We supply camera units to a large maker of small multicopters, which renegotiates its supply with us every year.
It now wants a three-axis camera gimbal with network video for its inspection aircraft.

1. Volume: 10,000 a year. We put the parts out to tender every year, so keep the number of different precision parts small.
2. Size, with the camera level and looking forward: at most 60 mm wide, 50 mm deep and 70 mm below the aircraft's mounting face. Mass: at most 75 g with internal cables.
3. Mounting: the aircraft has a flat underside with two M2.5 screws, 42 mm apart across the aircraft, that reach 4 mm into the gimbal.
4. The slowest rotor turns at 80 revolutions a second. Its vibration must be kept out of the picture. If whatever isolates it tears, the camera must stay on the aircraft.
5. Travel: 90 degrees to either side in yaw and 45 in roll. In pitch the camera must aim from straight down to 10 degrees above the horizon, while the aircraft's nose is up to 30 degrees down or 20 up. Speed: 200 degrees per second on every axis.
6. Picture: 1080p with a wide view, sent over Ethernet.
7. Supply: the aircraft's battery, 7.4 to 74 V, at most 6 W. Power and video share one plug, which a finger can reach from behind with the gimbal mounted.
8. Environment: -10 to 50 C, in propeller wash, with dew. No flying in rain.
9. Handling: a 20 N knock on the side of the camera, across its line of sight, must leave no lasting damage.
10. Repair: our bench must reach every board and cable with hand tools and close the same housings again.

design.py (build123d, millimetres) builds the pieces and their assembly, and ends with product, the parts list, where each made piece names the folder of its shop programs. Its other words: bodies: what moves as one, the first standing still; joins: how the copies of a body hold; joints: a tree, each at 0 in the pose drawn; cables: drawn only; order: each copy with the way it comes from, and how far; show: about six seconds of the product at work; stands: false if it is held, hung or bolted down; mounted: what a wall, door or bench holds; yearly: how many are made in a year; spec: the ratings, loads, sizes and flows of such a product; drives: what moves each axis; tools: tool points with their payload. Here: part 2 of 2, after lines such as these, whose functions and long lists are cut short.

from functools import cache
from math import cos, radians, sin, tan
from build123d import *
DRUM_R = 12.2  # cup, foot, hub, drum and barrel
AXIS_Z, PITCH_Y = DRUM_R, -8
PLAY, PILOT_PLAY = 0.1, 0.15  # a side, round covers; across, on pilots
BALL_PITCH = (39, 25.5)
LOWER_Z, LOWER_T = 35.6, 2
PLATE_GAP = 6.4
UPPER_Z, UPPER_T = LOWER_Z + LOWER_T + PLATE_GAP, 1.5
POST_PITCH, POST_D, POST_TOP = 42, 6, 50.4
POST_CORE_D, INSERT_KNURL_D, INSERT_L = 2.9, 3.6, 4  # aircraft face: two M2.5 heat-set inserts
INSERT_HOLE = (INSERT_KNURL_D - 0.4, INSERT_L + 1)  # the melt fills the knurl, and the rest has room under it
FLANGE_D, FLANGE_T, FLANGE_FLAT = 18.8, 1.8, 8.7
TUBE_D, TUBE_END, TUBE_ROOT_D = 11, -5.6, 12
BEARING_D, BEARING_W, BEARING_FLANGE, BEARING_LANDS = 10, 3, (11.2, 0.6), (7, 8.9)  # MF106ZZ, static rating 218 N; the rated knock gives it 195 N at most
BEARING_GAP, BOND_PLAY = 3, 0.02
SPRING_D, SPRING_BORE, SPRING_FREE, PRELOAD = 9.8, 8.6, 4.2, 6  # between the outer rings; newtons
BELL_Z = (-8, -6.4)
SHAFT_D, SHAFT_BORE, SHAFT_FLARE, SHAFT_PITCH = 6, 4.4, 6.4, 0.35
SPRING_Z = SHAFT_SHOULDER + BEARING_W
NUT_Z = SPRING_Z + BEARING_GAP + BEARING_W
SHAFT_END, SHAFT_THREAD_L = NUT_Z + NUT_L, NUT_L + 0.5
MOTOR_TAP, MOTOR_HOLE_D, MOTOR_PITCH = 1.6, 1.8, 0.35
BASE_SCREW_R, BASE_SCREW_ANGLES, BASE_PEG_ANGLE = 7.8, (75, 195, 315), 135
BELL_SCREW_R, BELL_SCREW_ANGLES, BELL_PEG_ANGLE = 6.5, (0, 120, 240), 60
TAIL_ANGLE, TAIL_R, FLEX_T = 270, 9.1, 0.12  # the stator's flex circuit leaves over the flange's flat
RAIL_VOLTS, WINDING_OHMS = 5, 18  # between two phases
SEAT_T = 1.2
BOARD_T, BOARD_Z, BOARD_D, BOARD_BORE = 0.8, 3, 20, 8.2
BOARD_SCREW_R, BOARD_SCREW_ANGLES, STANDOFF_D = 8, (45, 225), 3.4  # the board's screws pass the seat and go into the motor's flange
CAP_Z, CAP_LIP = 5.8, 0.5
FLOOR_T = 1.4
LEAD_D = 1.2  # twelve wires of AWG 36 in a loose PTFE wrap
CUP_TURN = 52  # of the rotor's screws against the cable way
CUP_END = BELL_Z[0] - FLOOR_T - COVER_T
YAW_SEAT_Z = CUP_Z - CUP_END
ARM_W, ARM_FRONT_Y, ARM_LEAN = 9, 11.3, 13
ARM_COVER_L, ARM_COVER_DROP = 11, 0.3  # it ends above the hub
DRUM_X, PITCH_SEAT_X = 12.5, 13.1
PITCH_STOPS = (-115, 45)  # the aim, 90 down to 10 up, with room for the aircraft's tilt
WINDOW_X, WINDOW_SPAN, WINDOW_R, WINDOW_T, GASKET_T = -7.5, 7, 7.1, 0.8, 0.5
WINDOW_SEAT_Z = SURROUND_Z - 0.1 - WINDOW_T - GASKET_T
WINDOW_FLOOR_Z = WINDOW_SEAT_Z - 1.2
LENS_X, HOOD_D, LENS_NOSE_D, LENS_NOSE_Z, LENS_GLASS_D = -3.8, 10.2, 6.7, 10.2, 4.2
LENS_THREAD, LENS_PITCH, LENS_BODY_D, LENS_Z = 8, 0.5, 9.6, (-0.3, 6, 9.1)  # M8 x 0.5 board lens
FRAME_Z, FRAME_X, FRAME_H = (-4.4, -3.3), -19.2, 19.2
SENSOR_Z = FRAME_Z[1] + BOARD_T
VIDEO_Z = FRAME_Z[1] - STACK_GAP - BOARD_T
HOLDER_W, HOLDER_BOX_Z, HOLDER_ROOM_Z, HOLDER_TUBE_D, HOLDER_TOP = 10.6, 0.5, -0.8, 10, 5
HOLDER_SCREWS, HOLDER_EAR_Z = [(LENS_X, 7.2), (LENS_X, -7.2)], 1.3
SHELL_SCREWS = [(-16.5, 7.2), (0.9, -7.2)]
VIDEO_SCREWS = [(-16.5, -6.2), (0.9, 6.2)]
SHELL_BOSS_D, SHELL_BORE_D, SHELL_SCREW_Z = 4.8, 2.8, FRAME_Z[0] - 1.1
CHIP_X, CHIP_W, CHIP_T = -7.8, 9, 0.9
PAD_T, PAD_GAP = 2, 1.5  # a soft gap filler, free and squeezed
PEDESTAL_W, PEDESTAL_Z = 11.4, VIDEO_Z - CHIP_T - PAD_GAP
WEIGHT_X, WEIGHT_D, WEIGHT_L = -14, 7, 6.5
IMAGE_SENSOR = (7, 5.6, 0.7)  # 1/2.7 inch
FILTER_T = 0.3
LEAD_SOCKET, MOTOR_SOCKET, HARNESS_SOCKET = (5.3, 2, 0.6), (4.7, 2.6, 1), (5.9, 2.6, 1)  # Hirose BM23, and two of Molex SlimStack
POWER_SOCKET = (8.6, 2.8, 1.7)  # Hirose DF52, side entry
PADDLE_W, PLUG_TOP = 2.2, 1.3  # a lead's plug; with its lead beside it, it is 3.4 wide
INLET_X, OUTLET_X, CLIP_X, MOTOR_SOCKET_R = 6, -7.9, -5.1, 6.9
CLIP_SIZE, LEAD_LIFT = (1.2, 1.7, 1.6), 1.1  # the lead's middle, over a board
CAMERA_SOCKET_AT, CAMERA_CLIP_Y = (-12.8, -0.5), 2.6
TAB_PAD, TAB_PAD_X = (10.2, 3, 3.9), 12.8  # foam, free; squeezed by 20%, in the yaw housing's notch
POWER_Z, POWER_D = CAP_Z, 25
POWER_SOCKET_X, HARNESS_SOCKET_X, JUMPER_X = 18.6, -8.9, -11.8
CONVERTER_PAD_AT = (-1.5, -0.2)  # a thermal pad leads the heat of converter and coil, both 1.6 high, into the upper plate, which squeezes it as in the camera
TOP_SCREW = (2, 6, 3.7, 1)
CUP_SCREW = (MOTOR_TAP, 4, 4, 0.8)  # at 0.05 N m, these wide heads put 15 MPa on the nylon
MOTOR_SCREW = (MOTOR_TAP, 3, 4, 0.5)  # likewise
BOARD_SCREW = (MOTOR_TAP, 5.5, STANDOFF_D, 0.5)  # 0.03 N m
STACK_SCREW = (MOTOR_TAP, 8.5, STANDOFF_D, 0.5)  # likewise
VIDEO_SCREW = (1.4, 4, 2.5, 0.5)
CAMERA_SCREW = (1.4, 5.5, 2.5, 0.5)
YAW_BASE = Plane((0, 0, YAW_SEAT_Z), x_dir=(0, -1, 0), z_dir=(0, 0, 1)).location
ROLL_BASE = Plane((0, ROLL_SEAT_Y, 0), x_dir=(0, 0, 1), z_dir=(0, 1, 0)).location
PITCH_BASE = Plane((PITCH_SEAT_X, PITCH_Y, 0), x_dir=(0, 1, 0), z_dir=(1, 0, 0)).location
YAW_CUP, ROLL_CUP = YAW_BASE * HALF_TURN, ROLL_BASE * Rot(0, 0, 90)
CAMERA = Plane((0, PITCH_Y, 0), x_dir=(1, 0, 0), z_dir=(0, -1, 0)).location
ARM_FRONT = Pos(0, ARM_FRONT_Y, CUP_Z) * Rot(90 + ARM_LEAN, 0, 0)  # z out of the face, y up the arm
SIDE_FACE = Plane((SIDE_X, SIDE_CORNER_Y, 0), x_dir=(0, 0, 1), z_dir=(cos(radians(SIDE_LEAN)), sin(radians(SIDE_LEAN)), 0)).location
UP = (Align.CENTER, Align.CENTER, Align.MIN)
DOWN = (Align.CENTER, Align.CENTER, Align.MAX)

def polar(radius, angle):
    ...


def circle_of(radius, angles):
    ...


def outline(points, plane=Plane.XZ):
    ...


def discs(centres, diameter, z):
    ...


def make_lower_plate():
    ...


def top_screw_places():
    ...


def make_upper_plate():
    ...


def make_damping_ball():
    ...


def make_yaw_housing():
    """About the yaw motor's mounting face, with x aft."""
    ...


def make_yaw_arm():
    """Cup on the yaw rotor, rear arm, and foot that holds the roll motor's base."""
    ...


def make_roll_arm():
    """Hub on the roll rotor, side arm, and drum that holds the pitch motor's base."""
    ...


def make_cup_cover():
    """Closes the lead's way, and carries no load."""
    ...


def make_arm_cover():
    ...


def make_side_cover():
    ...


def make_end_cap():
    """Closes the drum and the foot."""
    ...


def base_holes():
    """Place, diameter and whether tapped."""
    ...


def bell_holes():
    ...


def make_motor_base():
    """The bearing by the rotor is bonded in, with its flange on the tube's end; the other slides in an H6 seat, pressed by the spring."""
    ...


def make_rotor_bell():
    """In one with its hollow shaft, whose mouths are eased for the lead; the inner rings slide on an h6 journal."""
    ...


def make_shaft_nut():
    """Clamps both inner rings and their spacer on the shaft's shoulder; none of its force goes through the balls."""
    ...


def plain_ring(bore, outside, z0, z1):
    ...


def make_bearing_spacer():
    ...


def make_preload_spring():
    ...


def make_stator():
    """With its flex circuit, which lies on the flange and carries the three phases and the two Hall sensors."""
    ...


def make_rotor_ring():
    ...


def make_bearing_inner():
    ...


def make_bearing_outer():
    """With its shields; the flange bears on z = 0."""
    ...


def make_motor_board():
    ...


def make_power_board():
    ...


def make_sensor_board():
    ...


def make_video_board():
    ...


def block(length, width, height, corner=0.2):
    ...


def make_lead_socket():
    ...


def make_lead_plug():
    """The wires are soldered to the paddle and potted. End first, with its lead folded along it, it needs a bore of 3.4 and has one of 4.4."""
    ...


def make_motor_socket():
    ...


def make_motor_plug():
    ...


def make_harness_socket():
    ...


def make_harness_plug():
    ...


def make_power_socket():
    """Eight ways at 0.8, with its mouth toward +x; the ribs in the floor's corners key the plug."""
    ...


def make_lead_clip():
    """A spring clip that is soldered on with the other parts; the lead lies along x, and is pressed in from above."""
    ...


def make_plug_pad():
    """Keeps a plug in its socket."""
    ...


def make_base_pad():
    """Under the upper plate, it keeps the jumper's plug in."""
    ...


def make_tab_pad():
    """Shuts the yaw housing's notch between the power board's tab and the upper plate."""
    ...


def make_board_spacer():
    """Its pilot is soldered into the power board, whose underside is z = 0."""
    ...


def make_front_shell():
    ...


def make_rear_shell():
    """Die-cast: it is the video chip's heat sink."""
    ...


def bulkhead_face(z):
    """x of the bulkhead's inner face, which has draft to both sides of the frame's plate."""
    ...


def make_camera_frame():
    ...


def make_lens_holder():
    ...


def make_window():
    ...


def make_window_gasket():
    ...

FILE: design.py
def make_lens():
    back, body, nose = LENS_Z
    with BuildPart() as lens:
        revolve(outline([(0, back), (LENS_THREAD / 2, back), (LENS_THREAD / 2, body), (LENS_BODY_D / 2, body), (LENS_BODY_D / 2, nose - 0.3),
                         (LENS_BODY_D / 2 - 0.3, nose), (LENS_NOSE_D / 2, nose), (LENS_NOSE_D / 2, LENS_NOSE_Z - 0.2), (LENS_NOSE_D / 2 - 0.2, LENS_NOSE_Z),
                         (LENS_GLASS_D / 2, LENS_NOSE_Z), (LENS_GLASS_D / 2, nose), (0, nose)]), Axis.Z)
        for k in (1, 2):  # rings round the glass
            extrude(discs([(0, 0)], LENS_NOSE_D - 0.8 * k, LENS_NOSE_Z), -0.15 * k, mode=Mode.SUBTRACT)
    return lens.part


def make_lens_glass():
    rim, crown = LENS_NOSE_Z - 0.1, 0.6
    with BuildPart() as glass:
        with BuildSketch(Plane.XZ):
            with BuildLine():
                Polyline((0, rim + crown), (0, LENS_Z[2]), (LENS_GLASS_D / 2, LENS_Z[2]), (LENS_GLASS_D / 2, rim))
                TangentArc((0, rim + crown), (LENS_GLASS_D / 2, rim), tangent=(1, 0))
            make_face()
        revolve(axis=Axis.Z)
    return glass.part


def make_infrared_filter():
    return block(HOLDER_W - 2, HOLDER_W - 2, FILTER_T, 0.5)


def make_image_sensor():
    return block(*IMAGE_SENSOR)


def make_video_chip():
    return block(CHIP_W, CHIP_W, CHIP_T)


def make_thermal_pad():
    return block(CHIP_W, CHIP_W, PAD_T, 0.5)


def make_counterweight():
    """Brings the camera's centre of mass onto the pitch axis, and the roll link's near the roll axis."""
    with BuildPart() as weight:
        Cylinder(WEIGHT_D / 2, WEIGHT_L, align=DOWN)
    return weight.part


# ================================================================ Fasteners

def small_screw(d, length, head_d, head_h, rounded=0.5):
    """Flat pan head with a cross recess; the head bears on z = 0."""
    with BuildPart() as screw:
        Cylinder(head_d / 2, head_h, align=UP)
        fillet(screw.edges().filter_by(GeomType.CIRCLE).sort_by(Axis.Z)[-1], rounded * head_h)
        Cylinder(d / 2, length, align=DOWN)
        chamfer(screw.edges().filter_by(GeomType.CIRCLE).sort_by(Axis.Z)[0], 0.15 * d)
        with BuildSketch(Plane.XY.offset(head_h)):
            Rectangle(d, 0.22 * d)
            Rectangle(0.22 * d, d)
        extrude(amount=-0.8 * head_h, mode=Mode.SUBTRACT)
    return screw.part


def make_top_screw():
    return small_screw(*TOP_SCREW, rounded=0.75)


def make_cup_screw():
    return small_screw(*CUP_SCREW)


def make_motor_screw():
    return small_screw(*MOTOR_SCREW)


def make_board_screw():
    return small_screw(*BOARD_SCREW)


def make_stack_screw():
    return small_screw(*STACK_SCREW)


def make_video_screw():
    return small_screw(*VIDEO_SCREW)


def make_camera_screw():
    return small_screw(*CAMERA_SCREW)


def make_insert():
    """Drawn at the root of its knurl, which stands 0.2 a side in the nylon."""
    return plain_ring(2.5, INSERT_HOLE[0] + 0.05, -INSERT_L, 0)


# ================================================================ Assembly

HANG = Pos(0, 0, AXIS_Z)
FLIP = Rot(180, 0, 0)
BASES = [HANG * YAW_BASE, HANG * ROLL_BASE, HANG * PITCH_BASE]
ROTORS = [HANG * YAW_CUP * Rot(0, 0, CUP_TURN), HANG * ROLL_CUP * Rot(0, 0, CUP_TURN), HANG * PITCH_BASE]
HOUSING, VIEW = HANG * YAW_CUP, HANG * CAMERA
MOTOR_BOARD_TOP, POWER_BOARD_TOP = BOARD_Z + BOARD_T, POWER_Z + BOARD_T
ACROSS = Rot(0, 0, 90)

if __name__ == "__main__":
    ball, base, bell, nut, stator, rotor_ring = make_damping_ball(), make_motor_base(), make_rotor_bell(), make_shaft_nut(), make_stator(), make_rotor_ring()
    inner, outer, bearing_spacer, spring = make_bearing_inner(), make_bearing_outer(), make_bearing_spacer(), make_preload_spring()
    cup_cover, end_cap, spacer = make_cup_cover(), make_end_cap(), make_board_spacer()
    motor_board, motor_socket, motor_plug = make_motor_board(), make_motor_socket(), make_motor_plug()
    lead_socket, lead_plug, clip, plug_pad, base_pad = make_lead_socket(), make_lead_plug(), make_lead_clip(), make_plug_pad(), make_base_pad()
    top_screw, cup_screw, motor_screw, board_screw = make_top_screw(), make_cup_screw(), make_motor_screw(), make_board_screw()
    stack_screw, video_screw, camera_screw, insert = make_stack_screw(), make_video_screw(), make_camera_screw(), make_insert()
    thermal_pad = make_thermal_pad()
    bearings = [frame * end for frame in BASES for end in (Pos(0, 0, TUBE_END) * FLIP, Pos(0, 0, NUT_Z - BEARING_FLANGE[1]))]
    base_screws, bell_screws = circle_of(BASE_SCREW_R, BASE_SCREW_ANGLES), circle_of(BELL_SCREW_R, BELL_SCREW_ANGLES)
    board_screws = circle_of(BOARD_SCREW_R, BOARD_SCREW_ANGLES)
    motor_places = [frame * Pos(*polar(MOTOR_SOCKET_R, TAIL_ANGLE), MOTOR_BOARD_TOP) for frame in BASES]
    lead_places = [frame * Pos(x, 0, MOTOR_BOARD_TOP) * ACROSS for frame in BASES for x in (INLET_X, OUTLET_X)] + [VIEW * Pos(*CAMERA_SOCKET_AT, SENSOR_Z)]
    clip_places = [frame * Pos(CLIP_X, 0, MOTOR_BOARD_TOP) for frame in BASES] + [VIEW * Pos(CAMERA_SOCKET_AT[0], CAMERA_CLIP_Y, SENSOR_Z) * ACROSS]
    harness_place = HOUSING * Pos(HARNESS_SOCKET_X, 0, POWER_BOARD_TOP) * ACROSS
    assembly = Compound(children=[
        HANG * Pos(0, 0, LOWER_Z) * make_lower_plate(),  # Lower plate-1
        *[HANG * Pos(side * POST_PITCH / 2, 0, POST_TOP) * insert for side in (-1, 1)],  # Insert
        *[HANG * Pos(0, 0, UPPER_Z - PLATE_GAP / 2) * at * ball for at in GridLocations(*BALL_PITCH, 2, 2).local_locations],  # Damping ball
        HANG * Pos(0, 0, UPPER_Z) * make_upper_plate(),  # Upper plate-1
        *[HANG * Pos(x, y, UPPER_Z + UPPER_T) * top_screw for x, y in top_screw_places()],  # Top screw
        HOUSING * make_yaw_housing(),  # Yaw housing-1
        HANG * make_yaw_arm(),  # Yaw arm-1
        HANG * ARM_FRONT * Pos(0, -ARM_COVER_DROP, 0) * make_arm_cover(),  # Arm cover-1
        HANG * make_roll_arm(),  # Roll arm-1
        HANG * SIDE_FACE * Pos(0, -PLAY, 0) * make_side_cover(),  # Side cover-1
        *[frame * Pos(0, 0, CUP_END) * cup_cover for frame in ROTORS[:2]],  # Cup cover
        *[frame * Pos(x, y, CUP_END) * FLIP * cup_screw for frame in ROTORS[:2] for x, y in bell_screws],  # Cup screw
        *[frame * Pos(0, 0, CAP_Z) * end_cap for frame in BASES[1:]],  # End cap
        *[frame * base for frame in BASES],  # Motor base
        *[frame * stator for frame in BASES],  # Stator
        *[at * outer for at in bearings],  # Bearing outer
        *[at * inner for at in bearings],  # Bearing inner
        *[frame * bell for frame in ROTORS],  # Rotor bell
        *[frame * rotor_ring for frame in ROTORS],  # Rotor ring
        *[frame * Pos(0, 0, SPRING_Z) * bearing_spacer for frame in ROTORS],  # Bearing spacer
        *[frame * Pos(0, 0, SPRING_Z) * spring for frame in BASES],  # Preload spring
        *[frame * nut for frame in ROTORS],  # Shaft nut
        *[frame * Pos(x, y, SEAT_T) * motor_screw for frame in BASES for x, y in base_screws],  # Motor screw
        *[ROTORS[2] * Pos(x, y, bulkhead_face(-x) - PITCH_SEAT_X) * FLIP * motor_screw for x, y in bell_screws],  # Motor screw
        *[frame * Pos(0, 0, BOARD_Z) * motor_board for frame in BASES],  # Motor board
        *[at * motor_socket for at in motor_places],  # Motor socket
        *[at * motor_plug for at in motor_places],  # Motor plug
        *[at * lead_socket for at in lead_places],  # Lead socket
        *[at * lead_plug for at in lead_places],  # Lead plug
        *[at * clip for at in clip_places],  # Lead clip
        *[at * Pos(0, 0, PLUG_TOP) * plug_pad for at in lead_places + motor_places],  # Plug pad
        *[frame * Pos(x, y, MOTOR_BOARD_TOP) * board_screw for frame in BASES[1:] for x, y in board_screws],  # Board screw
        *[HOUSING * Pos(x, y, POWER_Z) * spacer for x, y in board_screws],  # Board spacer
        *[HOUSING * Pos(x, y, POWER_BOARD_TOP) * stack_screw for x, y in board_screws],  # Stack screw
        HOUSING * Pos(0, 0, POWER_Z) * make_power_board(),  # Power board-1
        HOUSING * Pos(POWER_SOCKET_X, 0, POWER_BOARD_TOP) * make_power_socket(),  # Power socket-1
        harness_place * make_harness_socket(),  # Harness socket-1
        harness_place * make_harness_plug(),  # Harness plug-1
        HOUSING * Pos(HARNESS_SOCKET_X, 0, POWER_BOARD_TOP + POWER_SOCKET[2]) * ACROSS * base_pad,  # Base pad-1
        HOUSING * Pos(TAB_PAD_X, 0, POWER_BOARD_TOP) * ACROSS * make_tab_pad(),  # Tab pad-1
        VIEW * make_camera_frame(),  # Camera frame-1
        VIEW * Pos(0, 0, FRAME_Z[1]) * make_sensor_board(),  # Sensor board-1
        VIEW * Pos(LENS_X, 0, SENSOR_Z) * make_image_sensor(),  # Image sensor-1
        VIEW * Pos(LENS_X, 0, 0) * make_lens_holder(),  # Lens holder-1
        VIEW * Pos(LENS_X, 0, HOLDER_ROOM_Z - FILTER_T) * make_infrared_filter(),  # Infrared filter-1
        VIEW * Pos(LENS_X, 0, 0) * make_lens(),  # Lens-1
        VIEW * Pos(LENS_X, 0, 0) * make_lens_glass(),  # Lens glass-1
        *[VIEW * Pos(x, y, FRAME_Z[0]) * FLIP * camera_screw for x, y in HOLDER_SCREWS],  # Camera screw
        VIEW * Pos(0, 0, VIDEO_Z) * make_video_board(),  # Video board-1
        VIEW * Pos(CHIP_X, 0, VIDEO_Z - CHIP_T) * make_video_chip(),  # Video chip-1
        *[VIEW * Pos(x, y, VIDEO_Z) * FLIP * video_screw for x, y in VIDEO_SCREWS],  # Video screw
        VIEW * Pos(CHIP_X, 0, PEDESTAL_Z) * thermal_pad,  # Thermal pad-1
        HOUSING * Pos(*CONVERTER_PAD_AT, UPPER_Z - YAW_SEAT_Z - PAD_T) * thermal_pad,  # Thermal pad-2
        VIEW * Pos(WEIGHT_X, 0, WINDOW_FLOOR_Z) * make_counterweight(),  # Counterweight-1
        VIEW * make_rear_shell(),  # Rear shell-1
        VIEW * make_front_shell(),  # Front shell-1
        *[VIEW * Pos(x, y, SHELL_SCREW_Z) * FLIP * camera_screw for x, y in SHELL_SCREWS],  # Camera screw
        VIEW * Pos(0, 0, WINDOW_SEAT_Z) * make_window_gasket(),  # Window gasket-1
        VIEW * Pos(0, 0, WINDOW_SEAT_Z + GASKET_T) * make_window(),  # Window-1
    ])


# ================================================================ Product

def copies(name, *numbers):
    return [f"{name}-{number}" for number in numbers]


def three_of(name, k):
    """The three copies that belong to motor k."""
    return copies(name, 3 * k - 2, 3 * k - 1, 3 * k)


def pair_of(name, k):
    """The two copies that belong to motor k."""
    return copies(name, 2 * k - 1, 2 * k)


def pads_of(k):
    """On the two leads' plugs and the motor's plug of board k."""
    return pair_of("Plug pad", k) + copies("Plug pad", 7 + k)


def fixed_side(k):
    """What stands with the base of motor k."""
    return ([f"{name}-{k}" for name in ("Motor base", "Stator", "Preload spring", "Motor board", "Motor socket", "Motor plug", "Lead clip")]
            + pair_of("Bearing outer", k) + three_of("Motor screw", k) + pair_of("Lead socket", k) + pair_of("Lead plug", k) + pads_of(k))


def turning_side(k):
    """What turns with the rotor of motor k."""
    return [f"{name}-{k}" for name in ("Rotor bell", "Rotor ring", "Bearing spacer", "Shaft nut")] + pair_of("Bearing inner", k)


def plug_joins(board, socket, plug, pad):
    """A plug is held by its contacts' detents, and kept in by the foam pad on its back."""
    return [[socket, board, "solder"], [plug, socket, "press"], [pad, plug, "glue"]]


def lead_joins(board, *numbers):
    return [join for n in numbers for join in plug_joins(board, f"Lead socket-{n}", f"Lead plug-{n}", f"Plug pad-{n}")]


def motor_joins(k):
    board = f"Motor board-{k}"
    return [[f"Stator-{k}", f"Motor base-{k}", "glue"], [f"Rotor ring-{k}", f"Rotor bell-{k}", "glue"], [f"Bearing outer-{2 * k - 1}", f"Motor base-{k}", "glue"],
            [f"Shaft nut-{k}", f"Rotor bell-{k}", "glue"],  # threaded, drawn tight and locked with thread locker
            [f"Lead clip-{k}", board, "solder"], *lead_joins(board, 2 * k - 1, 2 * k), *plug_joins(board, f"Motor socket-{k}", f"Motor plug-{k}", f"Plug pad-{7 + k}")]


def put(names, way=None, travel=10):
    names = [names] if isinstance(names, str) else names
    return {"put": names, "from": list(way), "travel": travel} if way else {"put": names}


def motor_steps(k, back):
    """Motor k is built aside; back points from its rotor to its board."""
    front = [-v for v in back]
    return {"group": f"motor {k}", "steps": [
        put(f"Motor base-{k}"), put(f"Stator-{k}", front), put([f"Bearing outer-{2 * k - 1}", f"Bearing inner-{2 * k - 1}"], front),
        {"group": f"rotor {k}", "steps": [put(f"Rotor bell-{k}"), put(f"Rotor ring-{k}", back, 15)]}, put(f"@rotor {k}", front, 15),
        put([f"Bearing spacer-{k}", f"Preload spring-{k}"], back), put([f"Bearing outer-{2 * k}", f"Bearing inner-{2 * k}"], back), put(f"Shaft nut-{k}", back)]}


def drive_steps(k, back, screws=()):
    """Motor k is screwed to its seat; its board goes on behind it, and takes the motor's tail and the two leads."""
    return [put(three_of("Motor screw", k), back, 15),
            {"group": f"drive board {k}", "steps": [put(f"Motor board-{k}"), put([f"Motor socket-{k}", *pair_of("Lead socket", k), f"Lead clip-{k}"], back)]},
            put(f"@drive board {k}", back, 15), *[put(copies("Board screw", *screws), back)] * bool(screws),
            put([f"Motor plug-{k}", *pair_of("Lead plug", k)], back, 15), put(pads_of(k), back, 15)]


def cable(diameter, finish, corners):
    """A cable through its corners, (body, point), with bends of a little over three diameters."""
    points = [Vector(point) for _, point in corners]
    ways = [(b - a).normalized() for a, b in zip(points, points[1:])]
    radius, through = 3.05 * diameter, [(corners[0][0], points[0], ways[0])]
    for (body, _), corner, before, after in zip(corners[1:], points[1:], ways, ways[1:]):
        half = radians(before.get_angle(after)) / 2
        middle = corner + (after - before).normalized() * radius * (1 / cos(half) - 1)
        through += [(body, corner - before * radius * tan(half), before), (body, middle, (before + after).normalized()), (body, corner + after * radius * tan(half), after)]
    through.append((corners[-1][0], points[-1], ways[-1]))
    return {"d": diameter, "finish": finish, "through": [[body, [round(v, 3) for v in point], [round(v, 4) for v in way]] for body, point, way in through]}


def spot(frame, x, y, z):
    return (frame * Pos(x, y, z)).position


LINKS = ["mount", "yaw link", "roll link", "camera"]
FLOOR_LANE, BOARD_LANE, BORE_LANE = BELL_Z[0] - FLOOR_T / 2, MOTOR_BOARD_TOP + LEAD_LIFT, 1.3


def joint_lead(k, beyond):
    """From board k's outlet through its clip into the hollow shaft, where it twists, and on through the next link."""
    start = [(LINKS[k], spot(BASES[k], x, 0, BOARD_LANE)) for x in (OUTLET_X + PADDLE_W / 2, BORE_LANE)]
    return cable(LEAD_D, "grey plastic", start + [(LINKS[k + 1], point) for point in beyond])


def to_inlet(k):
    return [spot(BASES[k], x, 0, BOARD_LANE) for x in (INLET_X + PADDLE_W, INLET_X + PADDLE_W / 2)]


def joint_leads():
    camera_x, camera_y = CAMERA_SOCKET_AT
    down_the_arm = [spot(HOUSING, -BORE_LANE, 0, FLOOR_LANE), spot(HOUSING, ARM_FRONT_Y + 1.05, 0, FLOOR_LANE), spot(BASES[1], DRUM_R, 0, 2.6)]
    along_the_side = [spot(BASES[1], 0, y, FLOOR_LANE) for y in (-BORE_LANE, PITCH_SEAT_X + SEAT_T + 0.2)]
    round_the_lens = [spot(VIEW, *at) for at in ((2.4, -BORE_LANE, 0), (2.4, 7.4, 2), (-6.3, 7.4, 2), (camera_x, 7.4, SENSOR_Z + LEAD_LIFT),
                                                 (camera_x, camera_y + PADDLE_W / 2, SENSOR_Z + LEAD_LIFT))]
    return [joint_lead(0, down_the_arm + to_inlet(1)), joint_lead(1, along_the_side + to_inlet(2)), joint_lead(2, round_the_lens)]


def motor_tail(k):
    """From the stator past the flange's flat, through the seat and round the board's edge to the motor's plug."""
    low, high = -FLANGE_T - FLEX_T / 2, MOTOR_BOARD_TOP + MOTOR_SOCKET[2] + FLEX_T / 2
    corners = ((FLANGE_FLAT - 0.1, low), (TAIL_R, low), (TAIL_R, high), (MOTOR_SOCKET_R + MOTOR_SOCKET[1] / 2, high))
    return cable(FLEX_T, "orange plastic", [(LINKS[k], spot(BASES[k], *polar(r, TAIL_ANGLE), z)) for r, z in corners])


def jumper():
    """Flex circuit from the power board to the yaw board's inlet."""
    low, high = MOTOR_BOARD_TOP + LEAD_SOCKET[2] + FLEX_T / 2, POWER_BOARD_TOP + HARNESS_SOCKET[2] + FLEX_T / 2
    corners = ((HARNESS_SOCKET_X - HARNESS_SOCKET[1] / 2, high), (JUMPER_X, high), (JUMPER_X, low), (-INLET_X - PADDLE_W / 2, low))
    return cable(FLEX_T, "orange plastic", [(LINKS[0], spot(HOUSING, x, 0, z)) for x, z in corners])


def made(folder, material, finish, **more):
    return {"folder": folder, "material": material, "finish": finish, **more}


def bought(name, material, finish, grams, **more):
    return {"bought": name, "material": material, "finish": finish, "grams": grams, **more}


def thread(male, d, pitch, start, end, at=(0, 0)):
    return {"male": male, "d": d, "pitch": pitch, "from": [*at, start], "to": [*at, end]}


def screw(name, size, pitch, grams, finish="blackened steel"):
    return bought(f"{name} {size[0]} x {size[1]}, flat pan head, cross recess", "steel", finish, grams, threads=[thread(True, size[0], pitch, 0, -size[1])])


GREY, DARK, BLACK = "#3b3b3d plastic", "#2a2a2c plastic", "#141415 plastic"
X, Y, Z, NX, NY, NZ = (1, 0, 0), (0, 1, 0), (0, 0, 1), (-1, 0, 0), (0, -1, 0), (0, 0, -1)
MOTOR = f"frameless brushless gimbal motor 16 x 2.5 with Hall sensors and flex tail, 9 slots, 12 poles, {WINDING_OHMS} ohm, {RAIL_VOLTS} V 0.28 A"
BEARING = "flanged ball bearing MF106ZZ 6 x 10 x 3"
MOTOR_TORQUE = {"rated": 0.003, "peak": 0.005, "speed": 200, "brake": False}  # 18 mN m/A: 0.17 A rated, 0.28 A peak

product = {
    "name": "Three-axis drone camera gimbal",
    "yearly": 10000,
    "pieces": {
        "Lower plate": made("lower_plate", "PA6-GF30", "#444446 plastic"),
        "Upper plate": made("upper_plate", "aluminium 5052-H32", "black anodised"),
        "Damping ball": made("damping_ball", "silicone", "black rubber"),
        "Yaw housing": made("yaw_housing", "PA6-GF30", GREY),
        "Yaw arm": made("yaw_arm", "PA6-GF30", GREY),
        "Roll arm": made("roll_arm", "PA6-GF30", GREY),
        "Cup cover": made("cup_cover", "PC-ABS", GREY),
        "Arm cover": made("arm_cover", "PC-ABS", GREY),
        "Side cover": made("side_cover", "PC-ABS", GREY),
        "End cap": made("end_cap", "PC-ABS", GREY),
        "Front shell": made("front_shell", "PC-ABS", GREY),
        "Rear shell": made("rear_shell", "aluminium A380", "#3b3b3d paint"),
        "Camera frame": made("camera_frame", "PA6-GF30", DARK),
        "Lens holder": made("lens_holder", "PBT-GF30", BLACK, threads=[thread(False, LENS_THREAD, LENS_PITCH, HOLDER_TOP, HOLDER_ROOM_Z)]),
        "Window": made("window", "acrylic", "clear"),
        "Window gasket": made("window_gasket", "foam", BLACK),
        "Counterweight": made("counterweight", "brass C360", "brass"),
        "Thermal pad": made("thermal_pad", "silicone", "#7f9fc0 plastic"),
        "Plug pad": made("plug_pad", "foam", BLACK),
        "Base pad": made("base_pad", "foam", BLACK),
        "Tab pad": made("tab_pad", "foam", BLACK),
        "Motor base": made("motor_base", "aluminium 7075-T6", "aluminium",
                           threads=[thread(False, d, MOTOR_PITCH, 0, -FLANGE_T, at) for at, d, tapped in base_holes() if tapped]),
        "Rotor bell": made("rotor_bell", "aluminium 7075-T6", "aluminium",
                           threads=[thread(True, SHAFT_D, SHAFT_PITCH, SHAFT_END, SHAFT_END - SHAFT_THREAD_L),
                                    *[thread(False, d, MOTOR_PITCH, *BELL_Z, at) for at, d, tapped in bell_holes() if tapped]]),
        "Shaft nut": made("shaft_nut", "brass C360", "brass", threads=[thread(False, SHAFT_D, SHAFT_PITCH, NUT_Z, SHAFT_END)]),
        "Motor board": made("motor_board", "FR4", "green"),
        "Power board": made("power_board", "FR4", "green"),
        "Sensor board": made("sensor_board", "FR4", "green"),
        "Video board": made("video_board", "FR4", "green"),
        "Stator": bought(MOTOR, "steel", "copper", 1.75),
        "Rotor ring": bought(MOTOR, "steel", "steel", 1.6),
        "Bearing inner": bought(BEARING, "steel", "steel", 0.24),
        "Bearing outer": bought(BEARING, "steel", "steel", 0.53),
        "Bearing spacer": bought(f"ground spacer ring 6 x 7 x {BEARING_GAP}", "steel", "steel", 0.23),
        "Preload spring": bought(f"crest-to-crest wave spring {SPRING_D} x {SPRING_BORE}, free length {SPRING_FREE}, {PRELOAD} N at {BEARING_GAP}", "steel", "steel", 0.09),
        "Lens": bought("board lens M8 x 0.5, focal length 2.4, for 1/2.7 inch", "PC", BLACK, 1.3, threads=[thread(True, LENS_THREAD, LENS_PITCH, LENS_Z[1], LENS_Z[0])]),
        "Lens glass": bought("board lens M8 x 0.5, focal length 2.4, for 1/2.7 inch", "glass", "#23204a plastic", 0.05),
        "Infrared filter": bought("infrared cut filter 8.6 x 8.6 x 0.3", "glass", "clear", 0.06),
        "Image sensor": bought("CMOS image sensor 1/2.7 inch, 1080p, 0.15 W", "glass", "#30405a plastic", 0.07),
        "Video chip": bought("H.265 network camera processor, QFN 9 x 9, 0.6 W", "PBT-GF30", BLACK, 0.2),
        "Motor socket": bought("Molex SlimStack socket 502426, 8 ways, 0.4 pitch", "PA6", BLACK, 0.02),
        "Motor plug": bought("Molex SlimStack plug 502430 on a stiffener, 8 ways, 0.4 pitch", "PA6", BLACK, 0.02),
        "Harness socket": bought("Molex SlimStack socket 502426, 14 ways, 0.4 pitch", "PA6", BLACK, 0.03),
        "Harness plug": bought("Molex SlimStack plug 502430 on a stiffener, 14 ways, 0.4 pitch", "PA6", BLACK, 0.03),
        "Lead socket": bought("Hirose BM23 socket, 16 ways, 0.35 pitch", "PA6", BLACK, 0.01),
        "Lead plug": bought("Hirose BM23 plug on a potted cable paddle, 16 ways, 0.35 pitch", "PA6", BLACK, 0.02),
        "Lead clip": bought(f"surface-mount cable clip for a lead of {LEAD_D}", "brass", "tin", 0.01),
        "Power socket": bought("Hirose DF52 side-entry socket for power and Ethernet, 8 ways, 0.8 pitch, 100 V 1.5 A", "PA6", BLACK, 0.06),
        "Board spacer": bought("surface-mount spacer 3.4 x 1.8 x 2 with pilot", "brass", "tin", 0.12),
        "Insert": bought(f"brass heat-set insert M2.5 x {INSERT_L}, knurl {INSERT_KNURL_D}", "brass", "brass", 0.14, threads=[thread(False, 2.5, 0.45, 0, -INSERT_L)]),
        "Top screw": screw("thread-forming screw", TOP_SCREW, -0.6, 0.18, "#55565a steel"),
        "Cup screw": screw("patch-locked machine screw M", CUP_SCREW, MOTOR_PITCH, 0.12),
        "Motor screw": screw("patch-locked machine screw M", MOTOR_SCREW, MOTOR_PITCH, 0.08),
        "Board screw": screw("patch-locked machine screw M", BOARD_SCREW, MOTOR_PITCH, 0.09),
        "Stack screw": screw("patch-locked machine screw M", STACK_SCREW, MOTOR_PITCH, 0.13),
        "Video screw": screw("thread-forming screw", VIDEO_SCREW, -0.45, 0.055),
        "Camera screw": screw("thread-forming screw", CAMERA_SCREW, -0.45, 0.07),
    },
    "bodies": {
        "mount": ["Lower plate-1", "Upper plate-1", "Yaw housing-1", *fixed_side(1)],
        "yaw link": ["Yaw arm-1", "Arm cover-1", "Cup cover-1", "End cap-1", *copies("Cup screw", 1, 2, 3), *copies("Board screw", 1, 2),
                     *turning_side(1), *fixed_side(2)],
        "roll link": ["Roll arm-1", "Side cover-1", "Cup cover-2", "End cap-2", *copies("Cup screw", 4, 5, 6), *copies("Board screw", 3, 4),
                      *turning_side(2), *fixed_side(3)],
        "camera": [*[f"{name}-1" for name in (
            "Camera frame", "Sensor board", "Image sensor", "Lens holder", "Infrared filter", "Lens", "Lens glass", "Video board",
            "Video chip", "Thermal pad", "Counterweight", "Rear shell", "Front shell", "Window gasket", "Window")], "Lead socket-7", "Lead plug-7", "Plug pad-7", "Lead clip-4",
            *copies("Motor screw", 10, 11, 12), *copies("Video screw", 1, 2), *copies("Camera screw", 1, 2, 3, 4), *turning_side(3)],
    },
    "joins": [
        *[join for k in (1, 2, 3) for join in motor_joins(k)],
        *[[insert, "Lower plate-1", "press"] for insert in copies("Insert", 1, 2)],  # knurled, and melted in with a hot tip
        *[[ball, plate, "snap"] for ball in copies("Damping ball", 1, 2, 3, 4) for plate in ("Upper plate-1", "Lower plate-1")],
        # Caps and covers sit on peelable adhesive, and are lifted off to reach boards and leads
        *[[cover, "Yaw arm-1", "glue"] for cover in ("Cup cover-1", "Arm cover-1", "End cap-1")],
        *[[cover, "Roll arm-1", "glue"] for cover in ("Cup cover-2", "Side cover-1", "End cap-2")],
        *[[piece, "Power board-1", "solder"] for piece in ("Power socket-1", *copies("Board spacer", 1, 2))], ["Tab pad-1", "Power board-1", "glue"],
        ["Thermal pad-2", "Upper plate-1", "glue"],  # by its tacky face
        *plug_joins("Power board-1", "Harness socket-1", "Harness plug-1", "Base pad-1"), *lead_joins("Sensor board-1", 7),
        ["Lead clip-4", "Sensor board-1", "solder"], ["Image sensor-1", "Sensor board-1", "solder"], ["Video chip-1", "Video board-1", "solder"],
        ["Lens glass-1", "Lens-1", "glue"], ["Infrared filter-1", "Lens holder-1", "glue"], ["Counterweight-1", "Front shell-1", "glue"],
        ["Lens-1", "Lens holder-1", "glue"],  # threaded, and locked with a drop once it is in focus
        ["Window gasket-1", "Front shell-1", "glue"], ["Window-1", "Window gasket-1", "glue"],  # the gasket is a double-sided adhesive tape
    ],
    "joints": [
        {"name": "yaw", "type": "hinge", "on": "mount", "moves": "yaw link", "at": list(BASES[0].position), "axis": Z, "range": [-90, 90]},
        {"name": "roll", "type": "hinge", "on": "yaw link", "moves": "roll link", "at": list(BASES[1].position), "axis": Y, "range": [-45, 45]},
        {"name": "pitch", "type": "hinge", "on": "roll link", "moves": "camera", "at": list(BASES[2].position), "axis": NX,
         "range": [PITCH_STOPS[0] + 5, PITCH_STOPS[1] - 5]},
    ],
    "drives": [{"joint": joint, "by": [f"Stator-{k}", f"Rotor ring-{k}"], **MOTOR_TORQUE} for k, joint in enumerate(("yaw", "roll", "pitch"), 1)],
    "tools": [{"on": "Lens-1", "at": list(spot(VIEW, LENS_X, 0, LENS_NOSE_Z)), "payload_kg": 0}],  # the built-in camera is the only load
    # Rails. VBAT 7.4 to 74 V, 1.2 A at most: the aircraft's battery, at the power socket. Behind a 2 A fuse, a surge suppressor and a diode,
    #   a 150 V switch ramps VIN up, so that plugging in does not ring, and opens over 85 V.
    #   +5V, 1.1 A at most: the power board's 100 V, 2.5 A step-down converter; it feeds three motor boards (0.29 A each at peak) and the camera (0.2 A).
    #   +3V3, 25 mA: a regulator on each motor board. +3V3, +2V8 and +1V8, 50 mA: regulators on the sensor board; the image sensor makes its own core rail.
    #   +3V3 and +1V8, 50 mA, and +0V9, 0.7 A: converters on the video board.
    # Each motor: the three-phase bridge on its own motor board, through the stator's flex tail.
    # Each encoder: the stator's two Hall sensors, read by that board's controller through the same tail. At start-up each joint finds its stop.
    # The boards are a chain: a flex jumper from the power board to the yaw board, then one plugged lead through each joint, to the roll board,
    #   the pitch board and the camera. A lead has three wires each for +5V and ground (0.26 A a wire at most), two for the bus and four for Ethernet.
    # The yaw board is the controller: it reads the inertial sensor and the other two boards over that bus.
    #   While the rotors stand, it also switches the video board's converters off over the bus, as soon as the shell reaches 55 C.
    # Image sensor, inertial sensor and video chip: the last lead. Ethernet ends at the power socket, behind the power board's transformers.
    # There is no brake, fan or stop button: each board switches its bridge off on stall, heat or loss of the bus.
    # A lead is held on both sides of its joint, by a clip on the board and by the cup's floor (in the camera, a second clip), and twists in between.
    # Leads and tails are drawn without the slack that lets them be plugged
    "cables": [jumper(), *joint_leads(), *[motor_tail(k) for k in range(3)]],

    # Each lead is plugged at one end and its other plug is passed through the shaft; once the next link is screwed on, the lead is laid in its way,
    # covered, and plugged into the next board. The camera is closed and tested aside, with its lead hanging out of the pitch shaft.
    "order": [
        put("Yaw housing-1"), motor_steps(1, Z), put("@motor 1", NZ, 15), *drive_steps(1, Z),
        {"group": "power", "steps": [put("Power board-1"), put(["Power socket-1", "Harness socket-1"], Z), put(copies("Board spacer", 1, 2), NZ)]},
        put("@power", Z), put(copies("Stack screw", 1, 2), Z), put("Harness plug-1", Z), put(["Base pad-1", "Tab pad-1"], Z),
        {"group": "lid", "steps": [put("Upper plate-1"), put("Thermal pad-2", NZ)]},
        put("@lid", Z), put(copies("Top screw", 1, 2, 3, 4), Z), put(copies("Damping ball", 1, 2, 3, 4), NZ),
        {"group": "carrier", "steps": [put("Lower plate-1"), put(copies("Insert", 1, 2), Z)]}, put("@carrier", NZ, 30),
        put("Yaw arm-1", NZ, 15), put(copies("Cup screw", 1, 2, 3), NZ), put("Cup cover-1", NZ), put("Arm cover-1", list(Plane(ARM_FRONT).z_dir)),
        motor_steps(2, Y), put("@motor 2", NY, 15), *drive_steps(2, Y, (1, 2)), put("End cap-1", Y),
        put("Roll arm-1", NY, 15), put(copies("Cup screw", 4, 5, 6), NY), put("Cup cover-2", NY, 3), put("Side cover-1", list(Plane(SIDE_FACE).z_dir)),
        {"group": "camera", "steps": [
            put("Camera frame-1"), motor_steps(3, X), put("@motor 3", X), put(copies("Motor screw", 10, 11, 12), NX, 30),
            {"group": "sensor", "steps": [put("Sensor board-1"), put(["Image sensor-1", "Lead socket-7", "Lead clip-4"], NY)]}, put("@sensor", NY, 20),
            put("Lead plug-7", NY, 20), put("Plug pad-7", NY, 20),
            {"group": "optics", "steps": [put("Lens holder-1"), put("Infrared filter-1", Y), put(["Lens-1", "Lens glass-1"], NY)]}, put("@optics", NY, 20),
            put(copies("Camera screw", 1, 2), Y, 15),
            {"group": "video", "steps": [put("Video board-1"), put("Video chip-1", Y)]}, put("@video", Y), put(copies("Video screw", 1, 2), Y),
            {"group": "rear", "steps": [put("Rear shell-1"), put("Thermal pad-1", NY, 15)]}, put("@rear", Y, 15),
            {"group": "front", "steps": [put("Front shell-1"), put("Counterweight-1", Y, 20), put("Window gasket-1", NY), put("Window-1", NY)]}, put("@front", NY, 20),
            put(copies("Camera screw", 3, 4), Y, 15)]},
        put("@camera", NX, 15), *drive_steps(3, X, (3, 4)), put("End cap-2", X),
    ],
    "show": [
        {"move": {"yaw": -70, "pitch": -20}, "seconds": 1.2},
        {"move": {"yaw": 70, "pitch": -45}, "seconds": 1.6},
        {"move": {"yaw": 0, "pitch": -90}, "seconds": 1},
        {"move": {"pitch": 30, "roll": 35}, "seconds": 1.2},
        {"move": {"roll": -35}, "seconds": 0.8},
        {"move": {"roll": 0, "pitch": 0}, "seconds": 0.6},
    ],
    "stands": False,
    "mounted": ["Lower plate-1"],
    "spec": {"size": [51, 44.3, 62.7], "grams": 67, "volts": 24, "watts": 6,
             "loads": [{"on": "Front shell-1", "newtons": 20, "way": X}]},  # a knock on the barrel's end, some 30 times the gimbal's weight
}
